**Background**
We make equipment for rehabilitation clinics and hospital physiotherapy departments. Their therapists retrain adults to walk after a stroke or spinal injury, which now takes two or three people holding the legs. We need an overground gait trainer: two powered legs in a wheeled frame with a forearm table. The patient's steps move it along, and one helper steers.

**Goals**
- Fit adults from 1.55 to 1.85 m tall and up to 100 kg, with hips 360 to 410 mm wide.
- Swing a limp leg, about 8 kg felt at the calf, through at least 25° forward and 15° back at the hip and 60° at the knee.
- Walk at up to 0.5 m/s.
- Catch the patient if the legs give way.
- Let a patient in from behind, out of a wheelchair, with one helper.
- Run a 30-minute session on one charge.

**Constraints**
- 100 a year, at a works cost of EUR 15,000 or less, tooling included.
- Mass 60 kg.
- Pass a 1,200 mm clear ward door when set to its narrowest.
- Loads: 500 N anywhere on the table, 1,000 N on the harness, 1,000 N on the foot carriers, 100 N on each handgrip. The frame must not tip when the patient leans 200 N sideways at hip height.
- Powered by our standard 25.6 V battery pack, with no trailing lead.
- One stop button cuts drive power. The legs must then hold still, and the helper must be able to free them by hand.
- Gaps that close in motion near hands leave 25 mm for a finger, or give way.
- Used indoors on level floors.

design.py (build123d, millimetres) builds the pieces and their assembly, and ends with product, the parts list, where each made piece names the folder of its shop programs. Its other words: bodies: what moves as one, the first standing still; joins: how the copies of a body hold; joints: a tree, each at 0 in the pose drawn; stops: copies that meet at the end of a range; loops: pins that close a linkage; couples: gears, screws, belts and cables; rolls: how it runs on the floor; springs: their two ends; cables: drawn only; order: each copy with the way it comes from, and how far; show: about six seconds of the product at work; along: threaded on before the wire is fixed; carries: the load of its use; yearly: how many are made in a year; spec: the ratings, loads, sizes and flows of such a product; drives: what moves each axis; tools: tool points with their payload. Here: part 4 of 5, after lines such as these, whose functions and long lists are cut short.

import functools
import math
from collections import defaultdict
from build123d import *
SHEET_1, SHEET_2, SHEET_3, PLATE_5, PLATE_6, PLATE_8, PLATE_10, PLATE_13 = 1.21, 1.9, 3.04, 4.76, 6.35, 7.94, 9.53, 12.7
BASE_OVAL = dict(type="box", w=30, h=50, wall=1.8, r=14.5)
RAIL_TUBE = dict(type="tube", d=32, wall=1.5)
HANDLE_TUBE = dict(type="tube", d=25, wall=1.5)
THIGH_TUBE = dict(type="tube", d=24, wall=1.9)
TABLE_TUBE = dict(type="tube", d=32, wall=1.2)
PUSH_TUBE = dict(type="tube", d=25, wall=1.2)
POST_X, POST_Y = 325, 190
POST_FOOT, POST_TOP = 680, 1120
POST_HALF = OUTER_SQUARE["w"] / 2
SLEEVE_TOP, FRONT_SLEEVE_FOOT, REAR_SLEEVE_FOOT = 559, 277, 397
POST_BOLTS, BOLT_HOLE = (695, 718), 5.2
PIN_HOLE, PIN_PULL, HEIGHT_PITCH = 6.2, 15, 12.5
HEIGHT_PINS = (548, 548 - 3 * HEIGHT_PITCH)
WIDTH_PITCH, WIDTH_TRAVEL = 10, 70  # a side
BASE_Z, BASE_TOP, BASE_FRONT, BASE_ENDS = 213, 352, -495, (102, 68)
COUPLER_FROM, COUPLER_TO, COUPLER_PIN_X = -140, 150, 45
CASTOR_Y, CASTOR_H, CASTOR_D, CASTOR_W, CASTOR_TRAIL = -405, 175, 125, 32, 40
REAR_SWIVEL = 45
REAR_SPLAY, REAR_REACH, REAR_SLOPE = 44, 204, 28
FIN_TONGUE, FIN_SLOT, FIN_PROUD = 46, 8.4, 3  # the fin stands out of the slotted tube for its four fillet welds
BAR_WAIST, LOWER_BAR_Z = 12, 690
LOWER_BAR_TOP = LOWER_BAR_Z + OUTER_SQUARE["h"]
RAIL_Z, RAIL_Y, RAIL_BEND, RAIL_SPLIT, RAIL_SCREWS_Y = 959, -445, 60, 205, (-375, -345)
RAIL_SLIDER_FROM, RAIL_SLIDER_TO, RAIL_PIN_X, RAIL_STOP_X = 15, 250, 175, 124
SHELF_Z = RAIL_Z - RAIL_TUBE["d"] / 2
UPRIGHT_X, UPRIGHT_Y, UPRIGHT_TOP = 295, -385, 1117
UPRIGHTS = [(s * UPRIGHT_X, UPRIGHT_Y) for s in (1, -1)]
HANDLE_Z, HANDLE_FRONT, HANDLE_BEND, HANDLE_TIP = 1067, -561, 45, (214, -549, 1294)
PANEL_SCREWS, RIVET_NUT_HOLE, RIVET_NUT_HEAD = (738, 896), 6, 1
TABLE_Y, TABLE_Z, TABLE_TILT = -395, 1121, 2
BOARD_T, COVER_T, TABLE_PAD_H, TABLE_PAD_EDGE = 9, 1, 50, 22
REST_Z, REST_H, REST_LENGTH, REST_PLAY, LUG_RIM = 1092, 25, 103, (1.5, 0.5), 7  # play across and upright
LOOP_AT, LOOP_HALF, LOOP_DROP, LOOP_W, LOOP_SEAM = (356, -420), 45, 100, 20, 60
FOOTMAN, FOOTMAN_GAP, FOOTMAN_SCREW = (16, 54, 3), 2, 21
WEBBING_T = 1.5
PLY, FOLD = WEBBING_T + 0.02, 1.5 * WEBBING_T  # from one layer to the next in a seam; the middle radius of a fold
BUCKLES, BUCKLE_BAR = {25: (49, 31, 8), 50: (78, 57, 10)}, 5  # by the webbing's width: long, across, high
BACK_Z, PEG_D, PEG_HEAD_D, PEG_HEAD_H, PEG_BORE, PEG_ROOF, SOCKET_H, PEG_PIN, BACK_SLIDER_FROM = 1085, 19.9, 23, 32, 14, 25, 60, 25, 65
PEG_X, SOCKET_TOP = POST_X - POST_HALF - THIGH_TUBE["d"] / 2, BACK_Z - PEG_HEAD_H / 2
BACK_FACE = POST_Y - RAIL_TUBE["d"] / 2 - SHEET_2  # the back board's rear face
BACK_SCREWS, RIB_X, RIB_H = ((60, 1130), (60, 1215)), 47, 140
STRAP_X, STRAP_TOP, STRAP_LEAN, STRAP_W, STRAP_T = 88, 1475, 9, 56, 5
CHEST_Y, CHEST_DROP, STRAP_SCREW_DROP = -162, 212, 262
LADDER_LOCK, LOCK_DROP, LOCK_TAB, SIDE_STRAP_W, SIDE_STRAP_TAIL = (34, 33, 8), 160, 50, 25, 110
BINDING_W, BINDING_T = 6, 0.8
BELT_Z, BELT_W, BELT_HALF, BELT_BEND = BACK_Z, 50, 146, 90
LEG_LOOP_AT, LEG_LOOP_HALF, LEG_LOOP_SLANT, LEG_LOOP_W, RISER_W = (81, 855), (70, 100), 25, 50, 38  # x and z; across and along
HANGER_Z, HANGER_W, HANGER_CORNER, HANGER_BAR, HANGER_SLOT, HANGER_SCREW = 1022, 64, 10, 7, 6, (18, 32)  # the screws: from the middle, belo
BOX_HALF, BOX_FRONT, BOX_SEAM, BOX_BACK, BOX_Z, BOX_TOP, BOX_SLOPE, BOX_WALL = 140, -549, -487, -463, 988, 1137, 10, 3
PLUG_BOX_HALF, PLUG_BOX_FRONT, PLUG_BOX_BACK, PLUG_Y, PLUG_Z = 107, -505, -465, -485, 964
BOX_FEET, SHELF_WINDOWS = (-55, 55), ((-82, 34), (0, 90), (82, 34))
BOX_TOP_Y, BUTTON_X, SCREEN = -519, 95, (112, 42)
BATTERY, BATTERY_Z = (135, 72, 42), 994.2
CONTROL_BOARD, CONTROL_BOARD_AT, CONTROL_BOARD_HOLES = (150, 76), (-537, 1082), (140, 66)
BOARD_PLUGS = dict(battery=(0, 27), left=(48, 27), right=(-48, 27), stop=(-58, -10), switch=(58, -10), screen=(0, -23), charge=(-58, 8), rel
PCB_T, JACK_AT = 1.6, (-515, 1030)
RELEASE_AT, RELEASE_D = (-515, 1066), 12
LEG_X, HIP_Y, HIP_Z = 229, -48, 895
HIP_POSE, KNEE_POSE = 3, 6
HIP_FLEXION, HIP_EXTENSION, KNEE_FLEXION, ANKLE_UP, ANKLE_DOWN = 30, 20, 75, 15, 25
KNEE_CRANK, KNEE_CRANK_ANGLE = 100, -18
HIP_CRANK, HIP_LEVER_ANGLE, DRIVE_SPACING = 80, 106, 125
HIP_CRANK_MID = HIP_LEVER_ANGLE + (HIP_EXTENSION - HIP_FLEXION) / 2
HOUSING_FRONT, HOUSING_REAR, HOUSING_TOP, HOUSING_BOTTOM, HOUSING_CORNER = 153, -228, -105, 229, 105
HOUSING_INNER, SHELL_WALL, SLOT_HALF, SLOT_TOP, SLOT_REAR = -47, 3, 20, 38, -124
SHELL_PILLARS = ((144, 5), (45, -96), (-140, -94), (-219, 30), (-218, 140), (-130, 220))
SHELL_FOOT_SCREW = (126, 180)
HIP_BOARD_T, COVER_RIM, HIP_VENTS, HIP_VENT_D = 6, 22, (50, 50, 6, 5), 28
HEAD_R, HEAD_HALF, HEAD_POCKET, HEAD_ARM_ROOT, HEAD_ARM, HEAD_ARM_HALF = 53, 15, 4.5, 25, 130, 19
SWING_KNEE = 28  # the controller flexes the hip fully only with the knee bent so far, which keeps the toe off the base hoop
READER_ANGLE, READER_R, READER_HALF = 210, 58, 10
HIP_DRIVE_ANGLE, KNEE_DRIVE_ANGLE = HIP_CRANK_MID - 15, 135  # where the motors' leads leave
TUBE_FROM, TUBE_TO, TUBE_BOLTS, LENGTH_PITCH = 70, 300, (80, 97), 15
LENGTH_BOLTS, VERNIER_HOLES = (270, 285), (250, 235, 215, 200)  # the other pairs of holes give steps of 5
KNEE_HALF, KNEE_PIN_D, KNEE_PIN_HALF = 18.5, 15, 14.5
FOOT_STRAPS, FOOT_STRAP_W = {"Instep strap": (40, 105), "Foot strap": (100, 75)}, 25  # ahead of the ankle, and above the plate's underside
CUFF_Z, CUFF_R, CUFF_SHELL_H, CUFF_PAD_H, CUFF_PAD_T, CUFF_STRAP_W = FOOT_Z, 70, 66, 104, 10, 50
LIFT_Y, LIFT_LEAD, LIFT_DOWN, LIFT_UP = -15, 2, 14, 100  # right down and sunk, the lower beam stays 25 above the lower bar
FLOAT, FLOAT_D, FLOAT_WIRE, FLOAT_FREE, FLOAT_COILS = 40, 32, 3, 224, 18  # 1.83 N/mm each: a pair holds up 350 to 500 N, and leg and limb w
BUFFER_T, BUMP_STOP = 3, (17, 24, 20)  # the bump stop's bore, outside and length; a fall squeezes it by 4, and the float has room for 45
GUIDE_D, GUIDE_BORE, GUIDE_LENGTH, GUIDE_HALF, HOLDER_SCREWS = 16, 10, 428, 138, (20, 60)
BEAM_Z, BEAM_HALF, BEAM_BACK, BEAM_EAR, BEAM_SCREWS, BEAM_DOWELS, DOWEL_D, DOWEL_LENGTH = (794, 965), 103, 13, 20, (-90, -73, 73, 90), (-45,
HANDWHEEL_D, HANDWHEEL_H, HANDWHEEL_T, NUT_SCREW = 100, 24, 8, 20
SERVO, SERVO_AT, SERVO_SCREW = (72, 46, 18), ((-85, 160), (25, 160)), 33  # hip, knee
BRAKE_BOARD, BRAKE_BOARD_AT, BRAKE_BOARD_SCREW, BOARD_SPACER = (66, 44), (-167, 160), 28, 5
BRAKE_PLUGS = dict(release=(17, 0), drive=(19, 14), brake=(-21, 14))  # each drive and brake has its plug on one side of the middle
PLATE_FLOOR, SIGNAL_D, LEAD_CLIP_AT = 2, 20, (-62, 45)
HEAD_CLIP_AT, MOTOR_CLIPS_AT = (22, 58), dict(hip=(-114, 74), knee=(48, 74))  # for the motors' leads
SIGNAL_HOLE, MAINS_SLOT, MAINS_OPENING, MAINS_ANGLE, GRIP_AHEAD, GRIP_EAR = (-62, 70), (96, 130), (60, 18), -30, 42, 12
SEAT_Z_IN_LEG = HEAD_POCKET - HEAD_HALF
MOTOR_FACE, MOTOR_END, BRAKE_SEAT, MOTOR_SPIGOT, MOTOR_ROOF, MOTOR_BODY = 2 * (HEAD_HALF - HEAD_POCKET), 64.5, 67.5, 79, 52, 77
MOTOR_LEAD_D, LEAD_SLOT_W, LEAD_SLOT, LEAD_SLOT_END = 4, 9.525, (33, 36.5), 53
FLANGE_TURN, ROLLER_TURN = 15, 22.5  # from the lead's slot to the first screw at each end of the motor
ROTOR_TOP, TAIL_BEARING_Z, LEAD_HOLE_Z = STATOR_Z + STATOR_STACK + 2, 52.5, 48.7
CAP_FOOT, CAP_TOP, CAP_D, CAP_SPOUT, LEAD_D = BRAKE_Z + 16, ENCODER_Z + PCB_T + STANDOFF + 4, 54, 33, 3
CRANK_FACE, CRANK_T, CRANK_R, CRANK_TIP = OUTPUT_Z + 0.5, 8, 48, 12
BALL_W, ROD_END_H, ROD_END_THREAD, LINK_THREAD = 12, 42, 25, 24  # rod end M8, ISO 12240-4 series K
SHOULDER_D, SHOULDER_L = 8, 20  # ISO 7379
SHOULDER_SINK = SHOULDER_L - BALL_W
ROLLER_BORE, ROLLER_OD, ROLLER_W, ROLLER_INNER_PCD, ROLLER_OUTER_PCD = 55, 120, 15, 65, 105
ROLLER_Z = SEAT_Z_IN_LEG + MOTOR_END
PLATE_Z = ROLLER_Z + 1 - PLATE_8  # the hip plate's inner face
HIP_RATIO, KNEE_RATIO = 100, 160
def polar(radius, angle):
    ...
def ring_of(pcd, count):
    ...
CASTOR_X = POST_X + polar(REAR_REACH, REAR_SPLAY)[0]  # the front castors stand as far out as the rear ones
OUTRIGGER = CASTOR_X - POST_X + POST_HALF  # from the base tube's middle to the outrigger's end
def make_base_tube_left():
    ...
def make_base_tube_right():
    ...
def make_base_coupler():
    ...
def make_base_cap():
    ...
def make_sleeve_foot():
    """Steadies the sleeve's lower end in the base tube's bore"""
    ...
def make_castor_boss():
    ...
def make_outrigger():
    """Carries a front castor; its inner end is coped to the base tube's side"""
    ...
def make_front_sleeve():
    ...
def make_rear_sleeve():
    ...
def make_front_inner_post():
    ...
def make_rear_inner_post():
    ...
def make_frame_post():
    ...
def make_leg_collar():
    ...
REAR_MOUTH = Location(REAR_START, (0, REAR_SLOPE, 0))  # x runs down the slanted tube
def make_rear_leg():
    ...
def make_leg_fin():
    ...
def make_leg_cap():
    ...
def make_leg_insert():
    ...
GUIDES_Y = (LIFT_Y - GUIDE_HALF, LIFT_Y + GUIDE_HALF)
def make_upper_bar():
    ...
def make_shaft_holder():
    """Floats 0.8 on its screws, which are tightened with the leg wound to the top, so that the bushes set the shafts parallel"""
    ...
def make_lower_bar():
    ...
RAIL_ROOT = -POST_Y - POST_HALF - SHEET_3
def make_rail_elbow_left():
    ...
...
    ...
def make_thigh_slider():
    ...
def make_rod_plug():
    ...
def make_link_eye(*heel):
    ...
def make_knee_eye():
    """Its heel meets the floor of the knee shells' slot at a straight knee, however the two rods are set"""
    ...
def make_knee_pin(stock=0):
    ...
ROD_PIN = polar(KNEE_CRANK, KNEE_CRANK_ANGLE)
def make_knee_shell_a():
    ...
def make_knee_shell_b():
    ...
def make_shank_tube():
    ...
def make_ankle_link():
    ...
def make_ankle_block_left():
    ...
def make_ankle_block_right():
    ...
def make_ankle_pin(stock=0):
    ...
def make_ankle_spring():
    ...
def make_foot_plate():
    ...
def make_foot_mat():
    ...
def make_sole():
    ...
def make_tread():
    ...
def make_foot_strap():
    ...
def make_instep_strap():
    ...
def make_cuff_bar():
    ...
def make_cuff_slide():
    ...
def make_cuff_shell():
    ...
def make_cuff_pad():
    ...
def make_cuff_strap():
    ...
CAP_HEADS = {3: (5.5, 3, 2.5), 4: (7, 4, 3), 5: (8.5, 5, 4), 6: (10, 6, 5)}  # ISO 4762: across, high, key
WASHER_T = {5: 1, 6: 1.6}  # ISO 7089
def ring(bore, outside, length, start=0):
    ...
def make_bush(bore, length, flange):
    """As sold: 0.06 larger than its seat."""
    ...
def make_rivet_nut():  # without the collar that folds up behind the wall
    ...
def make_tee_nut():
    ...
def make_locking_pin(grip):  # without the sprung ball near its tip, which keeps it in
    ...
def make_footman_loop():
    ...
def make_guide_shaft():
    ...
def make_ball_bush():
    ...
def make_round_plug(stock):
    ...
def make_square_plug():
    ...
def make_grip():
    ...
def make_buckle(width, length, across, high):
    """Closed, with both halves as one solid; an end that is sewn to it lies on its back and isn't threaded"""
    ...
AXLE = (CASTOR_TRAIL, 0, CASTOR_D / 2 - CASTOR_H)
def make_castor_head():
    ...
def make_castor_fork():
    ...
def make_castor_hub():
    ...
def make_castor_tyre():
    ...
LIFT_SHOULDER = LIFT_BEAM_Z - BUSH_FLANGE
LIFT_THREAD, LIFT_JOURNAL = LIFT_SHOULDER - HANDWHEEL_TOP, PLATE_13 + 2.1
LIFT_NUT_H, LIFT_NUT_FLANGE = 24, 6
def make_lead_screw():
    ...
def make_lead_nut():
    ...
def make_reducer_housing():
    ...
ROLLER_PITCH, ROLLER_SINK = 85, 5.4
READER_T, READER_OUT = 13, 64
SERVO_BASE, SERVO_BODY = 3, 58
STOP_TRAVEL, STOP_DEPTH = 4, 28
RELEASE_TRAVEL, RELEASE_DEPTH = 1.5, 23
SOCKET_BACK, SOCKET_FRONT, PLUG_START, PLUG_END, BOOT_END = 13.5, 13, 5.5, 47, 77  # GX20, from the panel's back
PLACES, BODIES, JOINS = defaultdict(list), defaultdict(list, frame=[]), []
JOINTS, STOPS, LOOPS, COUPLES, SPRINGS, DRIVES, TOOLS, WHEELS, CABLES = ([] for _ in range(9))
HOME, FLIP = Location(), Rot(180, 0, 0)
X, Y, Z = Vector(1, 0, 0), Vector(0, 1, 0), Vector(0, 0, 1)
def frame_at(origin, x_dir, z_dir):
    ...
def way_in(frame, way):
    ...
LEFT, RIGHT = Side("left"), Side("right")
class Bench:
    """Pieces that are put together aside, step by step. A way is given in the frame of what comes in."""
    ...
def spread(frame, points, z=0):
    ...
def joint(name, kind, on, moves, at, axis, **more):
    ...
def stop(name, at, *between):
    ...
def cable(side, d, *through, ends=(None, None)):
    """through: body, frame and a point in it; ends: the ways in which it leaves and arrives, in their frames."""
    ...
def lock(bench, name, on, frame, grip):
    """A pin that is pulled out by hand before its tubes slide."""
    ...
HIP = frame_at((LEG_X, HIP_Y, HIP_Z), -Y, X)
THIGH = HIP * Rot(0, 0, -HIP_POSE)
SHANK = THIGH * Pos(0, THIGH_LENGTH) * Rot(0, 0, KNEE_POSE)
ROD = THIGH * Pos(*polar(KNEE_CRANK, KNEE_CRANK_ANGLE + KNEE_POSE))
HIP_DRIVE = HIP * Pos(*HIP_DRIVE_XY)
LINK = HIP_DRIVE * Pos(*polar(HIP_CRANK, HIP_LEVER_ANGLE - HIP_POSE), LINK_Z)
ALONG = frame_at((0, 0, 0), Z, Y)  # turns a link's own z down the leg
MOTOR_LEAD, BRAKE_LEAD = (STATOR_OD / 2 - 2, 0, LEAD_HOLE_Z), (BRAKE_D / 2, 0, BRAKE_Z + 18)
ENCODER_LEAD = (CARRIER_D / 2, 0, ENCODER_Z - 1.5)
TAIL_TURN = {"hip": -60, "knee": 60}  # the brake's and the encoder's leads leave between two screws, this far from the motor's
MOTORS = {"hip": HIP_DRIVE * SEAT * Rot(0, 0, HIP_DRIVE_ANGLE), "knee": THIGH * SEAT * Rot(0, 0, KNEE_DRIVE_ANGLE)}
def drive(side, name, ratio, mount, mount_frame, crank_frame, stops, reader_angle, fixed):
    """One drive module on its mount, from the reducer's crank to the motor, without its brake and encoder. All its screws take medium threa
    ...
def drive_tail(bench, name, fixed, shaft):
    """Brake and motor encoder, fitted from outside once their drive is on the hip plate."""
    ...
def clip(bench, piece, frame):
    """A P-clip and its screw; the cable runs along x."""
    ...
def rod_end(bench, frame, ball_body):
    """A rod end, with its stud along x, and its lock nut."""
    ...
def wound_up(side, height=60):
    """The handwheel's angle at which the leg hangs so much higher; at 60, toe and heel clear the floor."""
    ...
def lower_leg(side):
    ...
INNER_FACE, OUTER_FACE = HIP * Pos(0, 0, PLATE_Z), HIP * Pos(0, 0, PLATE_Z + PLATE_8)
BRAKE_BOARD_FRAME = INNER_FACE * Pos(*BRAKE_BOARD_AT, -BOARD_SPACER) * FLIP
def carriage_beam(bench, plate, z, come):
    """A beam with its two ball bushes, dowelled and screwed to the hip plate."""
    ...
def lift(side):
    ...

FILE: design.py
def leg(side):
    carriage, thigh, rod, link = (side(name) for name in ("carriage", "thigh", "knee rod", "hip link"))
    bench, inner_face, outer_face = Bench(side("leg"), side, carriage), INNER_FACE, OUTER_FACE
    plate = bench.put(f"Hip plate {side.hand}", inner_face)
    lower_beam = carriage_beam(bench, plate, BEAM_Z[0], X)
    for x, y in SERVO_AT:
        bench.put("Servo drive", inner_face * Pos(x, y) * FLIP, travel=30)
    bench.put_all("Cap screw M3x8", [f * FLIP for f in spread(inner_face, SERVO_BOLTS, -SERVO_BASE)], travel=30)
    bench.put_all("Board spacer", [f * FLIP for f in spread(inner_face, BRAKE_BOARD_BOLTS)], travel=15)
    bench.put("Brake board", BRAKE_BOARD_FRAME, travel=20)
    bench.put_all("Cap screw M3x12", [f * FLIP for f in spread(inner_face, BRAKE_BOARD_BOLTS, -BOARD_SPACER - PCB_T)], travel=30)
    bench.put("Grommet", inner_face * Pos(*MAINS_SLOT) * Rot(0, 0, MAINS_ANGLE), travel=20)
    bench.put("Round grommet", inner_face * Pos(*SIGNAL_HOLE, PLATE_FLOOR), travel=20, join=("snap", plate))
    clip(bench, "Cord grip", outer_face * CORD_GRIP)
    clip(bench, "Lead clip", outer_face * LEAD_CLIP)
    for at in MOTOR_CLIPS.values():
        clip(bench, "Motor lead clip", inner_face * at)
    roller, disc = HIP * Pos(0, 0, ROLLER_Z), HIP_DRIVE * Pos(0, 0, ROLLER_Z) * Rot(0, 0, HIP_DRIVE_ANGLE + ROLLER_TURN)
    turning = THIGH * Pos(0, 0, ROLLER_Z) * Rot(0, 0, KNEE_DRIVE_ANGLE + ROLLER_TURN)
    bench.put_unit(("Hip bearing outer ring", roller, carriage), ("Hip bearing inner ring", turning, thigh), travel=70)
    bench.put_all("Cap screw M5x16", spread(roller, ring_of(ROLLER_OUTER_PCD, 8), ROLLER_W - ROLLER_SINK), travel=70)
    bench.put("Drive disc", disc, travel=70)
    bench.put_all("Cap screw M5x16", spread(disc, ring_of(ROLLER_OUTER_PCD, 8), PLATE_10), travel=70)
    housing = Bench(side("hip shell"), side, carriage)
    shell = housing.put(f"Hip shell {side.hand}", HIP)
    corner = HIP * frame_at((HOUSING_FRONT - HOUSING_CORNER, HOUSING_TOP + HOUSING_CORNER, 0), X, Y)
    housing.put("Slot flap", corner, join=("glue", shell), turn={"at": side.point(corner), "axis": [1, 0, 0], "angle": FLAP_ARC / 2}, path=[side.way(corner, X * 20)])
    bench.take(housing, HIP, -Z, 40)
    bench.put_all("Tapping screw 3.5x19", spread(outer_face, [at for at in (*SHELL_PILLARS, SHELL_FOOT_SCREW) if at[1] > 0]), travel=80)

    # The knee's drive rides in the thigh's head and pushes the front rod.
    knee, knee_motor, knee_shaft = drive(side, "knee", KNEE_RATIO, f"Thigh head {side.hand}", THIGH, THIGH * Rot(0, 0, KNEE_CRANK_ANGLE + KNEE_POSE), KNEE_STOPS, READER_ANGLE, thigh)
    clip(knee, "Motor lead clip", THIGH * Pos(*HEAD_CLIP_AT, HEAD_HALF))
    knee.put("Thigh tube", THIGH * ALONG, travel=70)
    knee.bolt(spread(THIGH, [(0, y) for y in TUBE_BOLTS]), 2 * HEAD_HALF, 35)
    pusher = Bench(side("push rod"), side, rod)
    pusher.put("Rod plug", ROD * ALONG)
    rod_end(pusher, ROD * Rot(0, 0, 90), side("knee crank"))
    pusher.put("Rod tube", ROD * ALONG, travel=45)
    pusher.bolt(spread(ROD, [(0, y) for y in TUBE_BOLTS]), THIGH_TUBE["d"], 30)
    knee.take(pusher, ROD, travel=120)
    sunk = Pos(0, 0, -BALL_W / 2 - SHOULDER_SINK)  # the shoulder lies in a reamed seat, and the head clamps the ball
    knee.put("Shoulder screw 8x20", ROD * sunk, travel=45, body=side("knee crank"))
    bench.take(knee, HIP, -Z, 160)
    bench.put_all("Cap screw M5x22", spread(turning, ring_of(ROLLER_INNER_PCD, 8), ROLLER_W), travel=60, body=thigh)
    drive_tail(bench, "knee", thigh, knee_shaft)

    # The hip's drive stands behind it and swings the head by a link.
    hip, hip_motor, hip_shaft = drive(side, "hip", HIP_RATIO, "Drive ring", HIP_DRIVE * Rot(0, 0, HIP_CRANK_MID), HIP_DRIVE * Rot(0, 0, HIP_LEVER_ANGLE - HIP_POSE), HIP_STOPS, 180, carriage)
    coupler, far = Bench(side("coupler"), side, link), LINK * Pos(DRIVE_SPACING, 0)
    coupler.put("Hip link", LINK * frame_at((DRIVE_SPACING / 2, 0, 0), Z, X))
    rod_end(coupler, LINK, side("hip crank"))
    rod_end(coupler, far * Rot(0, 0, 180), thigh)
    hip.take(coupler, LINK, travel=140)
    hip.put("Shoulder screw 8x20", LINK * Pos(0, 0, SHOULDER_L - CRANK_T - 1 - BALL_W / 2) * FLIP, travel=45, body=side("hip crank"))
    hip.put("Washer M6", LINK * Pos(0, 0, BALL_W / 2), travel=20, body=side("hip crank"))
    hip.put("Lock nut M6", LINK * Pos(0, 0, BALL_W / 2 + WASHER_T[6]), travel=20, body=side("hip crank"))
    bench.take(hip, HIP, -Z, 160)
    bench.put_all("Cap screw M5x16", spread(disc, ring_of(ROLLER_INNER_PCD, 8), PLATE_10), travel=60)
    bench.put("Shoulder screw 8x20", far * FLIP * sunk, travel=45, body=thigh)
    drive_tail(bench, "hip", carriage, hip_shaft)

    # The lift beam is dropped over the lower bushes; its springs are tied short until the shafts are in.
    sprung, thrust, buffer, bump_stop = lift(side)
    bench.take(sprung, come=[Z * (FLOAT_SEAT - LIFT_BEAM_Z + 1), X * 80])
    upper_beam = carriage_beam(bench, plate, BEAM_Z[1], Z)
    bench.put_all("Tapping screw 3.5x19", spread(outer_face, [at for at in SHELL_PILLARS if at[1] < 0]), travel=80)
    joint(side("float"), "slide", sprung.body, carriage, side.point(HOME, POST_X, LIFT_Y, LIFT_SHOULDER), [0, 0, 1], range=[-FLOAT, 0], after=wound_up(side))
    stop(side("float"), -FLOAT, upper_beam, bump_stop)
    stop(side("float"), 0, lower_beam, buffer)
    hanger = bench.put("Hanger", frame_at((LEG_X + PLATE_Z, HIP_Y, HANGER_Z), -X, -Y) * side.turn_over, -Y * side.sign, 40)
    bench.put_all("Cap screw M6x16", spread(outer_face, HANGER_BOLTS), travel=70)

    bench.take(lower_leg(side), THIGH, Y, 170)
    for frame, body in ((THIGH, thigh), (ROD, rod)):
        bench.bolt(spread(frame, [(0, y) for y in LENGTH_BOLTS]), THIGH_TUBE["d"], 30, body, "Low lock nut M5")  # in every hole they stay 2 inside the housing's slot
    cover = bench.put(f"Hip cover {side.hand}", HIP, -Z, 40)
    bench.put_all("Tapping screw 3.5x16", [f * FLIP for f in spread(HIP, SHELL_PILLARS, HOUSING_INNER)], travel=30)
    pad = HIP * Pos(*HOUSING_MID, HOUSING_INNER) * FLIP
    board = bench.put("Hip pad board", HIP * Pos(0, 0, HOUSING_INNER - HIP_BOARD_T / 2) * side.turn_over, -Z * side.sign, 30, join=("glue", cover))  # on hook-and-loop tape, and peels off the cover's screws
    foam = bench.put("Hip pad foam", pad, travel=30, join=("glue", board))
    bench.put("Hip pad cover", pad, travel=35, join=("glue", foam))

    # The leg loop hangs plumb under the hanger, in the plane of the hip axis, and rises and floats with its leg. It is buckled slack: it only catches a fall.
    riser = bench.put("Riser", Pos(0, HIP_Y), in_place="threaded", join=("rests", hanger))  # hangs on the bar, captive in its slot
    across, up = polar(1, LEG_LOOP_SLANT)
    groin = frame_at((LEG_LOOP_AT[0], HIP_Y, LEG_LOOP_AT[1]), (across, 0, up), -Y)
    loop = bench.put("Leg loop", groin, in_place="threaded", join=("sew", riser))  # a bar tack keeps it from creeping round
    bench.put("Harness buckle", groin * Pos(0, 0, LEG_LOOP_HALF[1] + WEBBING_T / 2), along=loop, join=("tie", loop))

    bent = {side("knee"): SWING_KNEE - KNEE_POSE}
    joint(side("hip"), "hinge", carriage, thigh, side.point(HIP), [-1, 0, 0], range=[-HIP_EXTENSION - HIP_POSE, HIP_FLEXION - HIP_POSE], after=bent | wound_up(side))
    joint(side("knee"), "hinge", thigh, side("shank"), side.point(SHANK), [1, 0, 0], range=[-KNEE_POSE, KNEE_FLEXION - KNEE_POSE])
    joint(link, "hinge", side("hip crank"), link, side.point(LINK), [1, 0, 0])
    joint(rod, "hinge", side("knee crank"), rod, side.point(ROD), [1, 0, 0])
    LOOPS.append({"between": [link, thigh], "at": side.point(far), "axis": [1, 0, 0]})
    LOOPS.append({"between": [rod, side("shank")], "at": side.point(SHANK, *ROD_PIN, 0), "axis": [1, 0, 0]})
    # 0.06 N m an ampere at the hip and 0.04 at the knee, and 0.7 of it comes through a reducer: the hip takes 9.3 A rated and 20 A peak, and the knee is held to 13.4 A.
    DRIVES.append({"joint": side("hip"), "by": hip_motor, "rated": 39, "peak": 82, "speed": 120, "brake": True})
    DRIVES.append({"joint": side("knee"), "by": knee_motor, "rated": 21, "peak": 60, "speed": 195, "brake": True})
    return bench, thrust


def tube_end(frame, path):
    """The frame at a bent tube's far end, with z pointing out of it."""
    return frame * frame_at(path[-1], Y, Vector(path[-1]) - Vector(path[-2]))


PEG = Pos(PEG_X, POST_Y, SOCKET_TOP)


def side_frame(side):
    body, screw = side("side"), side("handwheel")
    bench, across = Bench(body, side, body), Pos(POST_X, 0) * Rot(0, 0, 90)
    post_frames = [Pos(POST_X, s * POST_Y) * Rot(0, 0, s * 90) for s in (-1, 1)]
    lower = bench.put("Lower bar", frame_at((POST_X, 0, LOWER_BAR_Z + POST_HALF), Z, Y))
    posts = [bench.put("Frame post", frame, X, 20, join=("weld", lower)) for frame in post_frames]
    upper = bench.put("Upper bar", across * Pos(0, 0, POST_TOP - PLATE_5), travel=20, join=("weld", *posts))
    rail = frame_at((POST_X, -POST_Y - POST_HALF, RAIL_Z), X, -Y)
    cap = bench.put("Rail cap", rail, travel=20, join=("weld", posts[0]))
    elbow = bench.put(f"Rail elbow {side.hand}", frame_at((POST_X, RAIL_ROOT, RAIL_Z), -Y, -X), X, 20, join=("weld", cap))
    slider = bench.put("Rail slider", frame_at((0, RAIL_Y, RAIL_Z), Z, X), -Z, 60, join=("weld", elbow))
    handle = bench.put("Rear handle", across, travel=20, join=("weld", upper, posts[1]))
    bench.put("Back socket", PEG, -X, 20, join=("weld", posts[1]))
    bench.put("Table rest", frame_at((POST_X - POST_HALF, -POST_Y, REST_Z), -X, Y), X, 20, join=("weld", posts[0]))
    fittings = [Pos(POST_X, y, SHELF_Z) * FLIP for y in RAIL_SCREWS_Y]
    bench.put_all("Rivet nut", fittings, travel=20, join=("crimp", elbow))
    bench.put_all("Button screw M4x12", [nut * Pos(0, 0, RIVET_NUT_HEAD) for nut in fittings], travel=25)
    inner, panel_nuts = [], []
    for end, post, frame in zip(("Front", "Rear"), posts, post_frames):
        upright = Pos(frame.position)
        inner.append(bench.put(f"{end} inner post", upright, -Z, 60))
        bench.bolt([upright * frame_at((0, 0, z), Z, -X) for z in POST_BOLTS], 2 * POST_HALF, 30)
        panel_nuts.append([frame * frame_at((POST_HALF, 0, z), Z, X) for z in PANEL_SCREWS])
        bench.put_all("Rivet nut", panel_nuts[-1], travel=20, join=("crimp", post))
    bench.put("Grip", tube_end(across, REAR_HANDLE_PATH), travel=125, join=("press", handle))
    bench.put("Tube plug 25", tube_end(across, REAR_HANDLE_PATH[::-1]), travel=20, join=("press", handle))
    bench.put("Square plug", Pos(POST_X, -POST_Y, POST_TOP), travel=20, join=("press", posts[0]))

    spindle, nut_frame = Pos(POST_X, LIFT_Y, LIFT_SHOULDER), across * Pos(LIFT_Y, 0, LOWER_BAR_TOP)
    lead, nut = bench.put_unit(("Lead screw", spindle, screw), ("Lead nut", nut_frame, body), come=[Z * 180, -X * 80])
    grip = 2 * POST_HALF + LIFT_NUT_FLANGE
    bench.bolt(spread(nut_frame * FLIP, [(-NUT_SCREW, 0), (NUT_SCREW, 0)], grip / 2 - LIFT_NUT_FLANGE), grip, 40)
    sleeve = bench.put("Lift stop", Pos(POST_X, LIFT_Y), travel=110)
    for s in (-1, 1):
        holder = frame_at((POST_X, LIFT_Y + s * GUIDE_HALF, POST_TOP - PLATE_5), -Y * s, -Z)
        screws = spread(holder, [(x, 0) for x in HOLDER_SCREWS], PLATE_5)
        bench.put("Shaft holder", holder, travel=20)
        bench.put_all("Large washer M5", screws, travel=15)
        bench.put_all("Button screw M5x10", [at * Pos(0, 0, WASHER_T[5]) for at in screws], travel=25)
    limb, thrust = leg(side)
    bench.take(limb, come=[Z * (LIFT_JOURNAL + 12), -X * 150])
    bench.put("Washer M6", spindle * Pos(0, 0, LIFT_JOURNAL), travel=15, body=screw)
    bench.put("Lock nut M6", spindle * Pos(0, 0, LIFT_JOURNAL + WASHER_T[6]), travel=12, body=screw)
    bench.put_all("Guide shaft", spread(Pos(POST_X, LIFT_Y), GUIDE_ENDS, LOWER_BAR_Z), -Z, POST_TOP - LOWER_BAR_Z + 10)
    bench.bolt([frame_at((POST_X, y, LOWER_BAR_Z + POST_HALF), Z, X) for y in GUIDES_Y], 2 * POST_HALF, 35, nut="Lock nut M5")
    wheel_frame = Pos(POST_X, LIFT_Y, HANDWHEEL_TOP - HANDWHEEL_H)
    wheel = bench.put("Handwheel", wheel_frame, -Z, 35, body=screw)
    bench.put("Set screw M5x10", wheel_frame * frame_at((13.3, 0, 17), Z, X), travel=50, body=screw)
    panel = Pos(0, 0, PANEL_MID) * Rot(90, 0, 0)
    bench.put(f"Side panel {side.hand}", panel, X, 70)
    for nuts in panel_nuts:
        bench.put_all("Button screw M4x12", [nut * Pos(0, 0, RIVET_NUT_HEAD + SHEET_1) for nut in nuts], travel=25)

    turns = [360 * travel / LIFT_LEAD for travel in (-LIFT_DOWN, LIFT_UP)]
    joint(side("lift"), "slide", body, side("lift beam"), side.point(spindle), [0, 0, 1], range=[-LIFT_DOWN, LIFT_UP])
    joint(screw, "hinge", side("lift beam"), screw, side.point(spindle), [0, 0, 1], range=turns, holds_by=[lead, nut])
    COUPLES.append({"follows": side("lift"), "drive": screw, "ratio": LIFT_LEAD / 360, "between": [nut, lead], "unit": True})
    stop(screw, turns[0], thrust, sleeve)
    stop(screw, turns[1], wheel, lower)
    return bench, posts, inner, elbow, slider


def castor(bench, name, frame):
    side, axle = bench.side, frame * Location(AXLE, (90, 0, 0))
    fork, wheel = side(f"{name} fork"), side(f"{name} wheel")
    *_, tyre = bench.put_unit(("Castor head", frame, None), ("Castor fork", frame, fork), ("Castor hub", axle, wheel), ("Castor tyre", axle, wheel), come=-Z, travel=30)
    joint(side(f"{name} swivel"), "hinge", bench.body, fork, side.point(frame), [0, 0, 1], holds_by="load")
    joint(wheel, "hinge", fork, wheel, side.point(axle), side.way(axle, Z))
    WHEELS.append([wheel, tyre])


def base_half(side):
    bench = Bench(side("base"), side, side("base"))
    tube = bench.put(f"Base tube {side.hand}", HOME)
    socket, post = Bench(side("front socket"), side, side("base")), Pos(POST_X, -POST_Y)
    sleeve = socket.put("Front sleeve", post)
    socket.put("Sleeve foot", post * Pos(0, 0, FRONT_SLEEVE_FOOT - SHEET_3), -Z, 10, join=("weld", sleeve))
    bench.take(socket, travel=90)
    bench.put("Base cap", post * Pos(0, 0, BASE_TOP), travel=220, join=("weld", tube, sleeve))
    arm = frame_at((POST_X, CASTOR_Y, BASE_Z), Z, X)
    outrigger = bench.put("Outrigger", arm, travel=30, join=("weld", tube))
    bench.put("Castor boss", Pos(CASTOR_X, CASTOR_Y, CASTOR_H), -Z, 10, join=("weld", outrigger))
    if side is LEFT:
        bench.put("Base coupler", frame_at((0, BASE_FRONT, BASE_Z), Y, X), -Z, 60, join=("weld", tube))
    bench.put("Square plug", arm * Pos(0, 0, OUTRIGGER), travel=20, join=("press", outrigger))
    castor(bench, "front", Pos(CASTOR_X, CASTOR_Y, CASTOR_H) * Rot(0, 0, -90))
    return bench, sleeve


def rear_leg(side):
    bench, post = Bench(side("rear leg"), side, side("rear leg")), Pos(POST_X, POST_Y)
    splay = post * Rot(0, 0, REAR_SPLAY)
    sleeve = bench.put("Rear sleeve", post)
    collar = bench.put("Leg collar", post, -Z, 100, join=("weld", sleeve))
    fin = bench.put("Leg fin", splay, X, 20, join=("weld", collar))
    tube = bench.put("Rear leg", splay, way_in(REAR_MOUTH, X), FIN_TONGUE + 10, join=("weld", fin))
    for s in (1, -1):
        bench.put("Leg cap", splay * REAR_MOUTH * frame_at((0, 0, 0), Y * s, -X), X, 20, join=("weld", tube, fin))
    foot_frame = splay * Pos(REAR_REACH, 0, CASTOR_H)
    bench.put("Leg insert", foot_frame, -Z, 35, join=("weld", tube))
    castor(bench, "rear", foot_frame * Rot(0, 0, -REAR_SPLAY - (REAR_SWIVEL if side is LEFT else 180 - REAR_SWIVEL)))
    return bench, sleeve


TABLE = Pos(0, TABLE_Y, TABLE_Z) * Rot(TABLE_TILT, 0, 0) * Pos(0, -TABLE_Y)
TABLE_BOARD = TABLE * Pos(0, 0, TABLE_TUBE["d"] / 2)
BACK = Pos(0, BACK_FACE) * Rot(90, 0, 0)
BOARD = Pos(0, *CONTROL_BOARD_AT) * Rot(-90, 0, 0)


def upholstered(name, frame, nuts, body):
    bench = Bench(f"{name.lower()} pad", body=body)
    board = bench.put(f"{name} board", frame)
    bench.put_all("Tee nut", spread(frame, nuts, BOARD_T), travel=20, join=("press", board))  # its prongs are hammered into the wood
    foam = bench.put(f"{name} foam", frame, travel=20, join=("glue", board))
    cover = bench.put(f"{name} cover", frame, join=("glue", foam, board))  # and stapled round the board's edge
    if name == "Table":
        bench.put("Table piping", frame, join=("sew", cover))
    return bench


def control_box():
    bench = Bench("control box")
    box = bench.put("Control box", HOME)
    bench.put_all("Insert M5", [Pos(x, PLUG_Y, SHELF_Z) * FLIP for x in BOX_FEET], travel=15, join=("press", box))  # set with heat
    for bench.side in (RIGHT, LEFT):
        socket = frame_at((PLUG_BOX_HALF - BOX_WALL, PLUG_Y, PLUG_Z), Y, X)
        bench.put("Leg socket", socket, [-Z * 14, Y * 50, X * 50])
        bench.put("Socket nut", socket * Pos(0, 0, BOX_WALL), travel=50)
    bench.put("Control board", BOARD, travel=90)
    bench.put_all("Tapping screw 2.9x9.5", spread(BOARD, CONTROL_BOARD_SCREWS, PCB_T), travel=90)
    bench.put("Screen", BOX_LID, travel=20, join=("glue", box))  # on foam tape
    bench.put("Main switch", BOX_LID * Pos(BUTTON_X, 0), travel=25, join=("snap", box))
    button = BOX_LID * Pos(-BUTTON_X, 0)
    base, head = bench.put_unit(("Stop button body", button, None), ("Stop button head", button, "stop button"), travel=40)
    bench.put("Stop button nut", button * FLIP * Pos(0, 0, BOX_WALL), [Z * 30, -Y * 70])
    joint("stop button", "slide", "frame", "stop button", LEFT.point(button), LEFT.way(button, -Z), range=[0, STOP_TRAVEL], holds_by=[head, base])
    jack = frame_at((-BOX_HALF, *JACK_AT), Y, -X)
    bench.put("Charge socket", jack, travel=20)
    bench.put("Charge socket nut", jack * FLIP * Pos(0, 0, BOX_WALL), [Z * 15, X * 60])
    release = frame_at((-BOX_HALF, *RELEASE_AT), Y, -X)
    base, head = bench.put_unit(("Release button body", release, None), ("Release button head", release, "release button"), travel=35)
    bench.put("Release button nut", release * FLIP * Pos(0, 0, BOX_WALL), [Z * 25, X * 60])
    joint("release button", "slide", "frame", "release button", LEFT.point(release), LEFT.way(release, -Z), range=[0, RELEASE_TRAVEL], holds_by=[head, base])
    bench.put("Battery", Pos(0, BATTERY_Y, BATTERY_Z), Y, 90)
    bench.put("Box back", HOME, Y, 30)
    bench.put_all("Tapping screw 3.5x16", [frame_at((x, BOX_SEAM + 3, z), X, Y) for x, z in BOX_SCREWS], travel=45)
    return bench


def back_support():
    """It stands on two pegs and lifts off when their pins are out, and the user steps in from behind."""
    bench, bar = Bench("back support", body="back"), frame_at((0, POST_Y, BACK_Z), Z, X)
    tube = bench.put("Back tube", bar)
    bracket = bench.put("Back bracket", BACK * Pos(0, 0, -SHEET_2), travel=20, join=("weld", tube))
    bench.put_all("Back rib", [frame_at((s * RIB_X, POST_Y, BACK_Z), Y, X) for s in (1, -1)], Y, 30, join=("weld", tube, bracket))
    anchors, chest, belt, sliders, pegs = {}, [], [], {}, {}
    for bench.side in (RIGHT, LEFT):
        anchors[bench.side] = bench.put("Belt anchor", frame_at((BELT_RETURN + WEBBING_T / 2, POST_Y, BELT_Z), -Y, X), travel=90, join=("weld", tube))
    bench.take(upholstered("Back", BACK, BACK_NUTS, "back"), BACK, travel=70)
    bench.put_all("Button screw M5x12", [f * FLIP for f in spread(BACK, BACK_BOLTS, -SHEET_2)], travel=50)
    front = Pos(0, CHEST_Y + (STRAP_T + WEBBING_T) / 2, STRAP_TOP - CHEST_DROP) * Rot(90, 0, 0)
    for bench.side in (RIGHT, LEFT):
        side, shoulder = bench.side, Pos(STRAP_X, 0, STRAP_TOP) * Rot(0, -STRAP_LEAN, 0) * Rot(0, 0, 90)
        webbing = bench.put("Side strap", shoulder, travel=100)
        padded = Bench(side("shoulder strap"), side, "back")
        strap = padded.put("Shoulder strap", shoulder)
        padded.put_all("Strap binding", [shoulder * Pos(0, s * (STRAP_W - BINDING_W) / 2) for s in (1, -1)], travel=200, join=("sew", strap))
        bench.take(padded, shoulder, travel=180)
        eye = shoulder * frame_at((STRAP_BACK + STRAP_T / 2, 0, -STRAP_SCREW_DROP), Z, X)
        bench.put("Large washer M5", eye, travel=15)
        bench.put("Button screw M5x16", eye * Pos(0, 0, WASHER_T[5]), travel=35)
        tab = bench.put("Lock tab", shoulder, in_place="threaded", join=("sew", strap))
        adjuster = bench.put("Strap adjuster", shoulder * frame_at((WEBBING_Y - WEBBING_T / 2, 0, -LOCK_DROP), Z, -X), along=webbing, join=("tie", webbing))
        JOINS.append([adjuster, tab, "sew"])
        chest.append(bench.put("Chest strap", front, -Z, 20, join=("sew", strap)))
        belt.append(bench.put("Waist belt", Pos(0, 0, BELT_Z) * Rot(90, 0, 0), in_place="threaded", join=("linked", anchors[side])))
        arm = Bench(side("back arm"), side, side("side"))
        sliders[side] = arm.put("Back slider", bar)
        pegs[side] = arm.put("Back peg", PEG, X, 25, join=("weld", sliders[side]))
        bench.take(arm, come=X, travel=200)
        pin = lock(bench, side("back pin"), "back", frame_at((RAIL_PIN_X, POST_Y + RAIL_TUBE["d"] / 2, BACK_Z), X, Y), 32)
    bench.put("Buckle 25", front * Pos(0, 0, WEBBING_T / 2), along=chest[0], join=("tie", *chest))
    bench.put("Buckle 50", Pos(0, CHEST_Y - WEBBING_T / 2, BELT_Z) * Rot(90, 0, 0), along=belt[0], join=("tie", *belt))

    # The back tube is slid to the middle again after the frame has been widened.
    joint("back", "slide", LEFT("side"), "back", LEFT.point(bar), [1, 0, 0], range=[-WIDTH_TRAVEL, WIDTH_TRAVEL], holds_by=[pin, sliders[LEFT]])
    LOOPS.append({"between": ["back", RIGHT("side")], "type": "slot", "along": [1, 0, 0], "at": [-RAIL_PIN_X, POST_Y, BACK_Z], "axis": [0, 1, 0]})
    for side in (RIGHT, LEFT):
        stop("back", side.sign * WIDTH_TRAVEL, tube, pegs[side])
    return bench


def table():
    """Its frame is welded and coated; only then are the handles slid on, from below."""
    bench = Bench("table")
    hoop = bench.put("Table tube", TABLE)
    for x, y in UPRIGHTS:
        upright = bench.put("Upright", Pos(x, y), -Z, 30, join=("weld", hoop))
        bench.put("Upright insert", Pos(x, y, SHELF_Z), -Z, 25, join=("weld", upright))
        bench.put("Table lug", frame_at((x, -POST_Y, REST_Z), Y, X), -Y, 20, join=("weld", hoop))
    for bench.side in (RIGHT, LEFT):
        side = bench.side
        arm, bent = Bench(side("handle"), side), frame_at(HANDLE_PATH[0], -Y, (HANDLE_RISE.X, 0, HANDLE_RISE.Z))
        collar_frame = frame_at((UPRIGHT_X, UPRIGHT_Y, HANDLE_Z), X, Z * side.sign)
        collar = arm.put("Handle collar", collar_frame)
        tube = arm.put("Handle", bent, X, 20, join=("weld", collar))
        arm.put("Grip", tube_end(bent, HANDLE_FLAT_PATH), travel=125, join=("press", tube))
        bench.take(arm, come=-Z, travel=170)
        for at in HANDLE_SCREWS:
            bench.put("Button screw M5x6", collar_frame * at * Pos(0, 0, HANDLE_TUBE["d"] / 2 + 6), travel=20)
    bench.put_all("Tube plug 32", [TABLE * frame_at(TABLE_TUBE_PATH[k], X, Y) for k in (0, -1)], travel=20, join=("press", hoop))
    bench.take(upholstered("Table", TABLE_BOARD, TABLE_NUTS, "frame"), TABLE, Y, 500)
    seat = math.sqrt((TABLE_TUBE["d"] / 2 - TABLE_TUBE["wall"]) ** 2 - (CAP_HEADS[5][0] / 2) ** 2)
    bench.put_all("Cap screw M5x12", [f * FLIP for f in spread(TABLE, TABLE_SCREWS, seat)], travel=60)
    for bench.side in (RIGHT, LEFT):
        sling, top = Bench(bench.side("hand loop"), bench.side), TABLE_BOARD * Pos(*LOOP_AT)
        bridge = sling.put("Footman loop", top)
        loop = sling.put("Hand loop", top, [Z * 10, Y * 50], join=("rests", bridge))  # hangs on the bar, captive under the board
        sling.put("Loop grip", top * Location((0, 0, PLY / 2 - LOOP_DROP), (0, 90, 0)), along=loop)
        bench.take(sling, TABLE, X, 100)
        bench.put_all("Button screw M5x12", spread(top * FLIP, FOOTMAN_HOLES, FOOTMAN[2]), travel=25)
    return bench

def trainer():
    bench = Bench("trainer")
    shelf = bench.put("Shelf", Pos(0, 0, SHELF_Z - PLATE_6))
    centre = bench.put("Centre tube", frame_at((0, RAIL_Y, RAIL_Z), Z, X), X, 30, join=("weld", shelf))
    bench.take(table(), travel=100)
    bench.put_all("Button screw M8x20", [Pos(x, y, SHELF_Z - PLATE_6) * FLIP for x, y in UPRIGHTS], travel=30)
    bench.take(control_box(), come=-Y, travel=150)
    bench.put_all("Button screw M5x12", [Pos(x, PLUG_Y, SHELF_Z - PLATE_6) * FLIP for x in BOX_FEET], travel=25)

    sides, halves = {}, {side: base_half(side) for side in (LEFT, RIGHT)}
    for bench.side in (RIGHT, LEFT):
        side = bench.side
        frame, posts, inner, elbow, slider = side_frame(side)
        sides[side] = posts, inner
        bench.take(frame, come=X, travel=420)
        keeper = bench.put("Button screw M5x12", Pos(RAIL_STOP_X, RAIL_Y, SHELF_Z - PLATE_6) * FLIP, travel=25)
        pin = lock(bench, side("width pin"), "frame", Pos(RAIL_PIN_X, RAIL_Y, RAIL_Z + RAIL_TUBE["d"] / 2), 32)
        joint(side("width"), "slide", "frame", side("side"), side.point(HOME, RAIL_SPLIT, RAIL_Y, RAIL_Z), side.way(HOME, X), range=[0, WIDTH_TRAVEL], holds_by=[pin, slider])
        stop(side("width"), 0, elbow, centre)
        stop(side("width"), WIDTH_TRAVEL, slider, keeper)
        socket = frame_at((PLUG_BOX_HALF - BOX_WALL, PLUG_Y, PLUG_Z), Y, X)
        bench.put_unit(("Leg plug", socket, None), ("Plug boot", socket, None), travel=20)
    base = halves[LEFT][0]
    base.take(halves[RIGHT][0], come=-X, travel=220)
    lock(base, "base pin", RIGHT("base"), frame_at((COUPLER_PIN_X, BASE_FRONT + BASE_OVAL["h"] / 2, BASE_Z), X, Y), 50)
    bench.take(base, come=-Z, travel=550)
    LOOPS.append({"between": [RIGHT("base"), LEFT("base")], "type": "slot", "along": [1, 0, 0], "at": [COUPLER_PIN_X - 100, BASE_FRONT, BASE_Z], "axis": [0, 1, 0]})
    for bench.side in (RIGHT, LEFT):
        side = bench.side
        rear, rear_sleeve = rear_leg(side)
        bench.take(rear, come=-Z, travel=280)
        for end, body, sleeve, s, post, inner in zip(("front", "rear"), (side("base"), side("rear leg")), (halves[side][1], rear_sleeve), (-1, 1), *sides[side]):
            pins = [lock(bench, side(f"{end} pin {k + 1}"), body, frame_at((POST_X, s * (POST_Y + POST_HALF), z), X, Y * s), 25) for k, z in enumerate(HEIGHT_PINS)]
            name = side(f"{end} height")
            joint(name, "slide", side("side"), body, side.point(HOME, POST_X, s * POST_Y, SLEEVE_TOP), [0, 0, -1], range=[SLEEVE_TOP - POST_FOOT, 8 * HEIGHT_PITCH], comes_out=True, holds_by=[pins[0], inner])
            stop(name, SLEEVE_TOP - POST_FOOT, sleeve, post)
    bench.take(back_support(), come=[Z * 100, Y * 600])
    for bench.side in (RIGHT, LEFT):
        lock(bench, bench.side("peg pin"), bench.side("side"), PEG * frame_at((0, THIGH_TUBE["d"] / 2, -PEG_PIN), X, Y), 25)
    return bench.steps


def along(body, frame, *points):
    return [(body, frame, point) for point in points]


def wire_box():
    plug = lambda name: along("frame", BOARD, (*BOARD_PLUGS[name], PCB_T))
    inside = lambda *points: along("frame", HOME, *points)
    cable(LEFT, 4, *inside((0, BOX_SEAM + 7, BATTERY_Z + BATTERY[2]), (0, -500, 1055)), *plug("battery"), ends=(Z, -Z))
    cable(LEFT, 3, *along("frame", BOX_LID, (-BUTTON_X, 0, -STOP_DEPTH)), *inside((-76, -510, 1092)), *plug("stop"), ends=(-Z, -Z))
    cable(LEFT, 3, *along("frame", BOX_LID, (BUTTON_X, 0, -17)), *inside((78, -510, 1096)), *plug("switch"), ends=(-Z, -Z))
    cable(LEFT, 3, *along("frame", BOX_LID, (0, 0, -10)), *plug("screen"), ends=(-Z, -Z))
    cable(LEFT, 3, *inside((13 - BOX_HALF, *JACK_AT), (-80, -508, 1064)), *plug("charge"), ends=(X, -Z))
    cable(LEFT, 3, *inside((RELEASE_DEPTH - BOX_HALF, *RELEASE_AT), (-70, -496, 1068), (-26, -502, 1060)), *plug("release"), ends=(X, -Z))
    for side in (LEFT, RIGHT):
        s = side.sign
        cable(LEFT, 2, *plug("brakes"), *inside((-30 + 14 * s, -494, 1048), (66 * s, -492, 1046), (82 * s, -497, 1010), (80 * s, -496, 982), (s * (PLUG_BOX_HALF - BOX_WALL - SOCKET_BACK), PLUG_Y + 3, PLUG_Z + 3)), ends=(Z, X * s))
        cable(side, 5, *plug("left"), *inside((72, -506, 1048), (76, -494, 1000), (PLUG_BOX_HALF - BOX_WALL - SOCKET_BACK, PLUG_Y, PLUG_Z)), ends=(Z, X))


def wire_leg(side):
    carriage, thigh = side("carriage"), side("thigh")
    fixed = lambda *points: along(carriage, HIP, *points)
    level, half = PLATE_Z - SERVO[2] / 2, SERVO_BODY / 2
    (hip_x, row), (knee_x, _) = SERVO_AT
    top, (hole_x, hole_y) = row - SERVO[1] / 2, SIGNAL_HOLE
    loop = along("frame", HOME, (PLUG_BOX_HALF - BOX_WALL + BOOT_END, PLUG_Y, PLUG_Z), (262, -465, 915), (290, -400, 830))
    cable(side, 9, *loop, *along(carriage, HOME, (288, -320, 772), (290, -225, 795)), *along(carriage, HIP * CORD_GRIP, (0, 0, PLATE_Z + PLATE_8 + 6)), *fixed((*MAINS_SLOT, PLATE_Z + PLATE_8 / 2), (knee_x + half, row - 8, level)), ends=(X, -X))
    cable(side, 6, *fixed((knee_x - half, row, level), (hip_x + half, row, level)), ends=(-X, -X))

    # Each motor's lead is clipped to what carries the motor. The knee's then makes one free turn to the hip plate.
    out, lift_off = (MOTOR_BODY / 2 + 8, 0, LEAD_HOLE_Z), MOTOR_LEAD_D / 2 + 1.5
    held = lambda body, frame: along(body, frame, (-6, 0, lift_off), (6, 0, lift_off))
    hip_clip, knee_clip = (held(carriage, INNER_FACE * at) for at in MOTOR_CLIPS.values())
    cable(side, MOTOR_LEAD_D, *along(carriage, MOTORS["hip"], MOTOR_LEAD, out), *hip_clip, *fixed((-112, 104, level - 3), (hip_x - 18, top, level)), ends=(X, Y))
    on_head = [*along(thigh, MOTORS["knee"], MOTOR_LEAD, out), *along(thigh, THIGH, (-36, 51, 35), (-18, 62, 26)), *held(thigh, THIGH * Pos(*HEAD_CLIP_AT, HEAD_HALF))]
    free_turn = fixed((78, 56, 22), (104, 36, 26), (92, 8, 31), (62, 14, 36), (50, 44, 41))
    cable(side, MOTOR_LEAD_D, *on_head, *free_turn, *knee_clip, *fixed((47, 104, level - 3), (knee_x + 18, top, level)), ends=(X, Y))

    # Each brake is fed through the brake board, from its drive or from the release pair.
    def plug(name, half_of_board):
        x, y = BRAKE_PLUGS[name]
        return along(carriage, BRAKE_BOARD_FRAME, (x, half_of_board * y, PCB_T))

    def over(name, half_of_board, dx, dy):
        x, y = BRAKE_PLUGS[name]
        return along(carriage, BRAKE_BOARD_FRAME, (x + dx, half_of_board * y + dy, PCB_T + 17))

    cable(side, LEAD_D, *fixed((knee_x + half, row - 8, level), (knee_x + half + 14, row + 12, level), (knee_x + 14, row + 34, level), (hip_x, row + 36, level - 4)), *over("release", 0, 12, -12), *plug("release", 0), ends=(X, -Z))
    cable(side, LEAD_D, *fixed((hip_x + 4, top, level), (hip_x - 8, top - 16, level - 8), (hip_x - 38, top - 10, level - 14)), *over("drive", 1, 9, 6), *plug("drive", 1), ends=(-Y, -Z))
    cable(side, LEAD_D, *fixed((knee_x - 10, row + SERVO[1] / 2, level), (knee_x - 26, row + 42, level), (hip_x - 10, row + 42, level - 6)), *over("drive", -1, 10, -9), *plug("drive", -1), ends=(Y, -Z))
    for n, lead in enumerate((BRAKE_LEAD, ENCODER_LEAD)):
        z, apart, face = SEAT_Z_IN_LEG + lead[2], LEAD_D * (0.5 - n), PLATE_Z + PLATE_8
        # The knee's tail turns with the thigh: its leads hang in a loop between the cap's spout and the clip on the hip plate.
        slack = [(-56, -22, z + 2), (-78, -34, z + 2), (-90, -10, z), (-68 + apart, 18, 72 + LEAD_D * n), *[(LEAD_CLIP_AT[0] + apart, LEAD_CLIP_AT[1] + y, face + 4.5) for y in (-7, 7)]]
        ways = {"hip": (carriage, -1, hip_x + 12, [(-79, 33, 68 + 6 * n)]), "knee": (thigh, 1, knee_x - 18, slack)}
        for name, (body, s, socket, way) in ways.items():
            through = (hole_x + 3 * s, hole_y + 6 * n - 3)
            spout = along(body, MOTORS[name] * Rot(0, 0, TAIL_TURN[name]), lead, (CAP_SPOUT, 0, lead[2]), (CAP_SPOUT + 5, 0, lead[2]))
            inward = [*spout, *fixed(*way, (through[0], through[1] - 3, face), (through[0], through[1] + 2, PLATE_Z - 2))]
            if lead is ENCODER_LEAD:
                cable(side, LEAD_D, *inward, *fixed((socket, top, level)), ends=(X, Y))
            else:
                cable(side, LEAD_D, *inward, *fixed((hole_x - 14, hole_y + 2 * s, 28 - 2 * s), (-160, 112, 22 - 2 * s)), *over("brake", -s, 4, 10), *plug("brake", -s), ends=(X, -Z))
    reader = (READER_OUT, 0, -HEAD_HALF - READER_T / 2)
    cable(side, 3, *along(carriage, HIP_DRIVE * Rot(0, 0, HIP_CRANK_MID + 180), reader), *fixed((-128, -82, 0), (-172, -42, 28), (-186, 40, 32), (-138, 112, 34), (-129, 146, 36), (hip_x - half, row, level)), ends=(X, X))
    cable(side, 3, *along(thigh, THIGH * Rot(0, 0, READER_ANGLE), reader), *fixed((-66, -62, 2), (-62, -30, 30), (-52, 40, 26), (-12, 108, 26), (knee_x + 6, top, level)), ends=(X, Y))


ORDER = trainer()
wire_box()
wire_leg(LEFT)
wire_leg(RIGHT)


def placed(name, piece):
    return [place * piece for place in PLACES[name]]


if __name__ == "__main__":
    assembly = Compound(children=[
        *placed("Base tube left", make_base_tube_left()),  # Base tube left
        *placed("Base tube right", make_base_tube_right()),  # Base tube right
        *placed("Base coupler", make_base_coupler()),  # Base coupler
        *placed("Base cap", make_base_cap()),  # Base cap
        *placed("Sleeve foot", make_sleeve_foot()),  # Sleeve foot
        *placed("Castor boss", make_castor_boss()),  # Castor boss
        *placed("Outrigger", make_outrigger()),  # Outrigger
        *placed("Front sleeve", make_front_sleeve()),  # Front sleeve
        *placed("Rear sleeve", make_rear_sleeve()),  # Rear sleeve
        *placed("Leg collar", make_leg_collar()),  # Leg collar
        *placed("Leg fin", make_leg_fin()),  # Leg fin
        *placed("Leg cap", make_leg_cap()),  # Leg cap
        *placed("Rear leg", make_rear_leg()),  # Rear leg
        *placed("Leg insert", make_leg_insert()),  # Leg insert
        *placed("Frame post", make_frame_post()),  # Frame post
        *placed("Upper bar", make_upper_bar()),  # Upper bar
        *placed("Lower bar", make_lower_bar()),  # Lower bar
        *placed("Rail elbow left", make_rail_elbow_left()),  # Rail elbow left
        *placed("Rail elbow right", make_rail_elbow_right()),  # Rail elbow right
        *placed("Rail cap", make_rail_cap()),  # Rail cap
        *placed("Rail slider", make_rail_slider()),  # Rail slider
        *placed("Rear handle", make_rear_handle()),  # Rear handle
        *placed("Back socket", make_back_socket()),  # Back socket
        *placed("Table rest", make_table_rest()),  # Table rest
        *placed("Centre tube", make_centre_tube()),  # Centre tube
        *placed("Shelf", make_shelf()),  # Shelf
        *placed("Upright", make_upright()),  # Upright
        *placed("Upright insert", make_upright_insert()),  # Upright insert
        *placed("Table lug", make_table_lug()),  # Table lug
        *placed("Handle", make_handle()),  # Handle
        *placed("Handle collar", make_handle_collar()),  # Handle collar
        *placed("Back tube", make_back_tube()),  # Back tube
        *placed("Back slider", make_back_slider()),  # Back slider
        *placed("Back peg", make_back_peg()),  # Back peg
        *placed("Back rib", make_back_rib()),  # Back rib
        *placed("Belt anchor", make_belt_anchor()),  # Belt anchor
        *placed("Back bracket", make_back_bracket()),  # Back bracket
        *placed("Front inner post", make_front_inner_post()),  # Front inner post
        *placed("Rear inner post", make_rear_inner_post()),  # Rear inner post
        *placed("Table tube", make_table_tube()),  # Table tube
        *placed("Thigh slider", make_thigh_slider()),  # Thigh slider
        *placed("Side panel left", make_side_panel_left()),  # Side panel left
        *placed("Side panel right", make_side_panel_right()),  # Side panel right
        *placed("Table board", make_table_board()),  # Table board
        *placed("Back board", make_back_board()),  # Back board
        *placed("Hip pad board", make_hip_pad_board()),  # Hip pad board
        *placed("Table foam", make_table_foam()),  # Table foam
        *placed("Back foam", make_back_foam()),  # Back foam
        *placed("Hip pad foam", make_hip_pad_foam()),  # Hip pad foam
        *placed("Table cover", make_table_cover()),  # Table cover
        *placed("Back cover", make_back_cover()),  # Back cover
        *placed("Hip pad cover", make_hip_pad_cover()),  # Hip pad cover
        *placed("Hand loop", make_hand_loop()),  # Hand loop
        *placed("Shoulder strap", make_shoulder_strap()),  # Shoulder strap
        *placed("Strap binding", make_strap_binding()),  # Strap binding
        *placed("Lock tab", make_lock_tab()),  # Lock tab
        *placed("Side strap", make_side_strap()),  # Side strap
        *placed("Chest strap", make_chest_strap()),  # Chest strap
        *placed("Waist belt", make_waist_belt()),  # Waist belt
        *placed("Leg loop", make_leg_loop()),  # Leg loop
        *placed("Riser", make_riser()),  # Riser
        *placed("Instep strap", make_instep_strap()),  # Instep strap
        *placed("Foot strap", make_foot_strap()),  # Foot strap
        *placed("Cuff strap", make_cuff_strap()),  # Cuff strap
        *placed("Cuff pad", make_cuff_pad()),  # Cuff pad
        *placed("Foot mat", make_foot_mat()),  # Foot mat
        *placed("Tread", make_tread()),  # Tread
        *placed("Float buffer", make_float_buffer()),  # Float buffer
        *placed("Slot flap", make_slot_flap()),  # Slot flap
        *placed("Control box", make_control_box()),  # Control box
        *placed("Box back", make_box_back()),  # Box back
        *placed("Loop grip", make_loop_grip()),  # Loop grip
        *placed("Encoder cap", make_encoder_cap()),  # Encoder cap
        *placed("Lead bush", make_lead_bush()),  # Lead bush
        *placed("Spring guide", make_spring_guide()),  # Spring guide
        *placed("Sole", make_sole()),  # Sole
        *placed("Cuff shell", make_cuff_shell()),  # Cuff shell
        *placed("Hip shell left", make_hip_shell_left()),  # Hip shell left
        *placed("Hip shell right", make_hip_shell_right()),  # Hip shell right
        *placed("Hip cover left", make_hip_cover_left()),  # Hip cover left
        *placed("Hip cover right", make_hip_cover_right()),  # Hip cover right
        *placed("Control board", make_control_board()),  # Control board
        *placed("Encoder board", make_encoder_board()),  # Encoder board
        *placed("Brake board", make_brake_board()),  # Brake board
        *placed("Hip plate left", make_hip_plate_left()),  # Hip plate left
        *placed("Hip plate right", make_hip_plate_right()),  # Hip plate right
        *placed("Carriage beam", make_carriage_beam()),  # Carriage beam
        *placed("Lift beam", make_lift_beam()),  # Lift beam
        *placed("Lift stop", make_lift_stop()),  # Lift stop
        *placed("Shaft holder", make_shaft_holder()),  # Shaft holder
        *placed("Hanger", make_hanger()),  # Hanger
        *placed("Handwheel", make_handwheel()),  # Handwheel
        *placed("Drive disc", make_drive_disc()),  # Drive disc
        *placed("Motor housing", make_motor_housing()),  # Motor housing
        *placed("Rotor shaft", make_rotor_shaft()),  # Rotor shaft
        *placed("Magnet sleeve", make_magnet_sleeve()),  # Magnet sleeve
        *placed("Encoder carrier", make_encoder_carrier()),  # Encoder carrier
        *placed("Drive ring", make_drive_ring()),  # Drive ring
        *placed("Hip crank", make_hip_crank()),  # Hip crank
        *placed("Knee crank", make_knee_crank()),  # Knee crank
        *placed("Hip link", make_hip_link()),  # Hip link
        *placed("Thigh head left", make_thigh_head_left()),  # Thigh head left
        *placed("Thigh head right", make_thigh_head_right()),  # Thigh head right
        *placed("Rod plug", make_rod_plug()),  # Rod plug
        *placed("Link eye", make_link_eye()),  # Link eye
        *placed("Knee eye", make_knee_eye()),  # Knee eye
        *placed("Rod tube", make_rod_tube()),  # Rod tube
        *placed("Knee shell A", make_knee_shell_a()),  # Knee shell A
        *placed("Knee shell B", make_knee_shell_b()),  # Knee shell B
        *placed("Shank tube", make_shank_tube()),  # Shank tube
        *placed("Ankle link", make_ankle_link()),  # Ankle link
        *placed("Ankle block left", make_ankle_block_left()),  # Ankle block left
        *placed("Ankle block right", make_ankle_block_right()),  # Ankle block right
        *placed("Cuff slide", make_cuff_slide()),  # Cuff slide
        *placed("Cuff bar", make_cuff_bar()),  # Cuff bar
        *placed("Foot plate", make_foot_plate()),  # Foot plate
        *placed("Thigh tube", make_thigh_tube()),  # Thigh tube
        *placed("Knee pin", make_knee_pin()),  # Knee pin
        *placed("Ankle pin", make_ankle_pin()),  # Ankle pin
        *placed("Friction plate", make_friction_plate()),  # Friction plate
        *placed("Ankle spring", make_ankle_spring()),  # Ankle spring
        *placed("Float spring", make_float_spring()),  # Float spring
        *placed("Castor head", make_castor_head()),  # Castor head
        *placed("Castor fork", make_castor_fork()),  # Castor fork
        *placed("Castor hub", make_castor_hub()),  # Castor hub
        *placed("Castor tyre", make_castor_tyre()),  # Castor tyre
        *placed("Locking pin 6x25", make_locking_pin(25)),  # Locking pin 6x25
        *placed("Locking pin 6x50", make_locking_pin(50)),  # Locking pin 6x50
        *placed("Locking pin 6x32", make_locking_pin(32)),  # Locking pin 6x32
        *placed("Grip", make_grip()),  # Grip
        *placed("Tube plug 25", make_round_plug(PUSH_TUBE)),  # Tube plug 25
        *placed("Tube plug 32", make_round_plug(TABLE_TUBE)),  # Tube plug 32
        *placed("Square plug", make_square_plug()),  # Square plug
        *placed("Tee nut", make_tee_nut()),  # Tee nut
        *placed("Rivet nut", make_rivet_nut()),  # Rivet nut
        *placed("Strap adjuster", make_buckle(SIDE_STRAP_W, *LADDER_LOCK)),  # Strap adjuster
        *placed("Buckle 25", make_buckle(FOOT_STRAP_W, *BUCKLES[FOOT_STRAP_W])),  # Buckle 25
        *placed("Buckle 50", make_buckle(CUFF_STRAP_W, *BUCKLES[CUFF_STRAP_W])),  # Buckle 50
        *placed("Harness buckle", make_buckle(LEG_LOOP_W, *BUCKLES[LEG_LOOP_W])),  # Harness buckle
        *placed("Footman loop", make_footman_loop()),  # Footman loop
        *placed("Table piping", make_table_piping()),  # Table piping
        *placed("Guide shaft", make_guide_shaft()),  # Guide shaft
        *placed("Bush 8", make_bush(8, 5.5, 15)),  # Bush 8
        *placed("Bush 15", make_bush(KNEE_PIN_D, 9, 23)),  # Bush 15
        *placed("Ball bush", make_ball_bush()),  # Ball bush
        *placed("Bump stop", ring(*BUMP_STOP)),  # Bump stop
        *placed("Lead screw", make_lead_screw()),  # Lead screw
        *placed("Lead nut", make_lead_nut()),  # Lead nut
        *placed("Hip reducer housing", make_reducer_housing()),  # Hip reducer housing
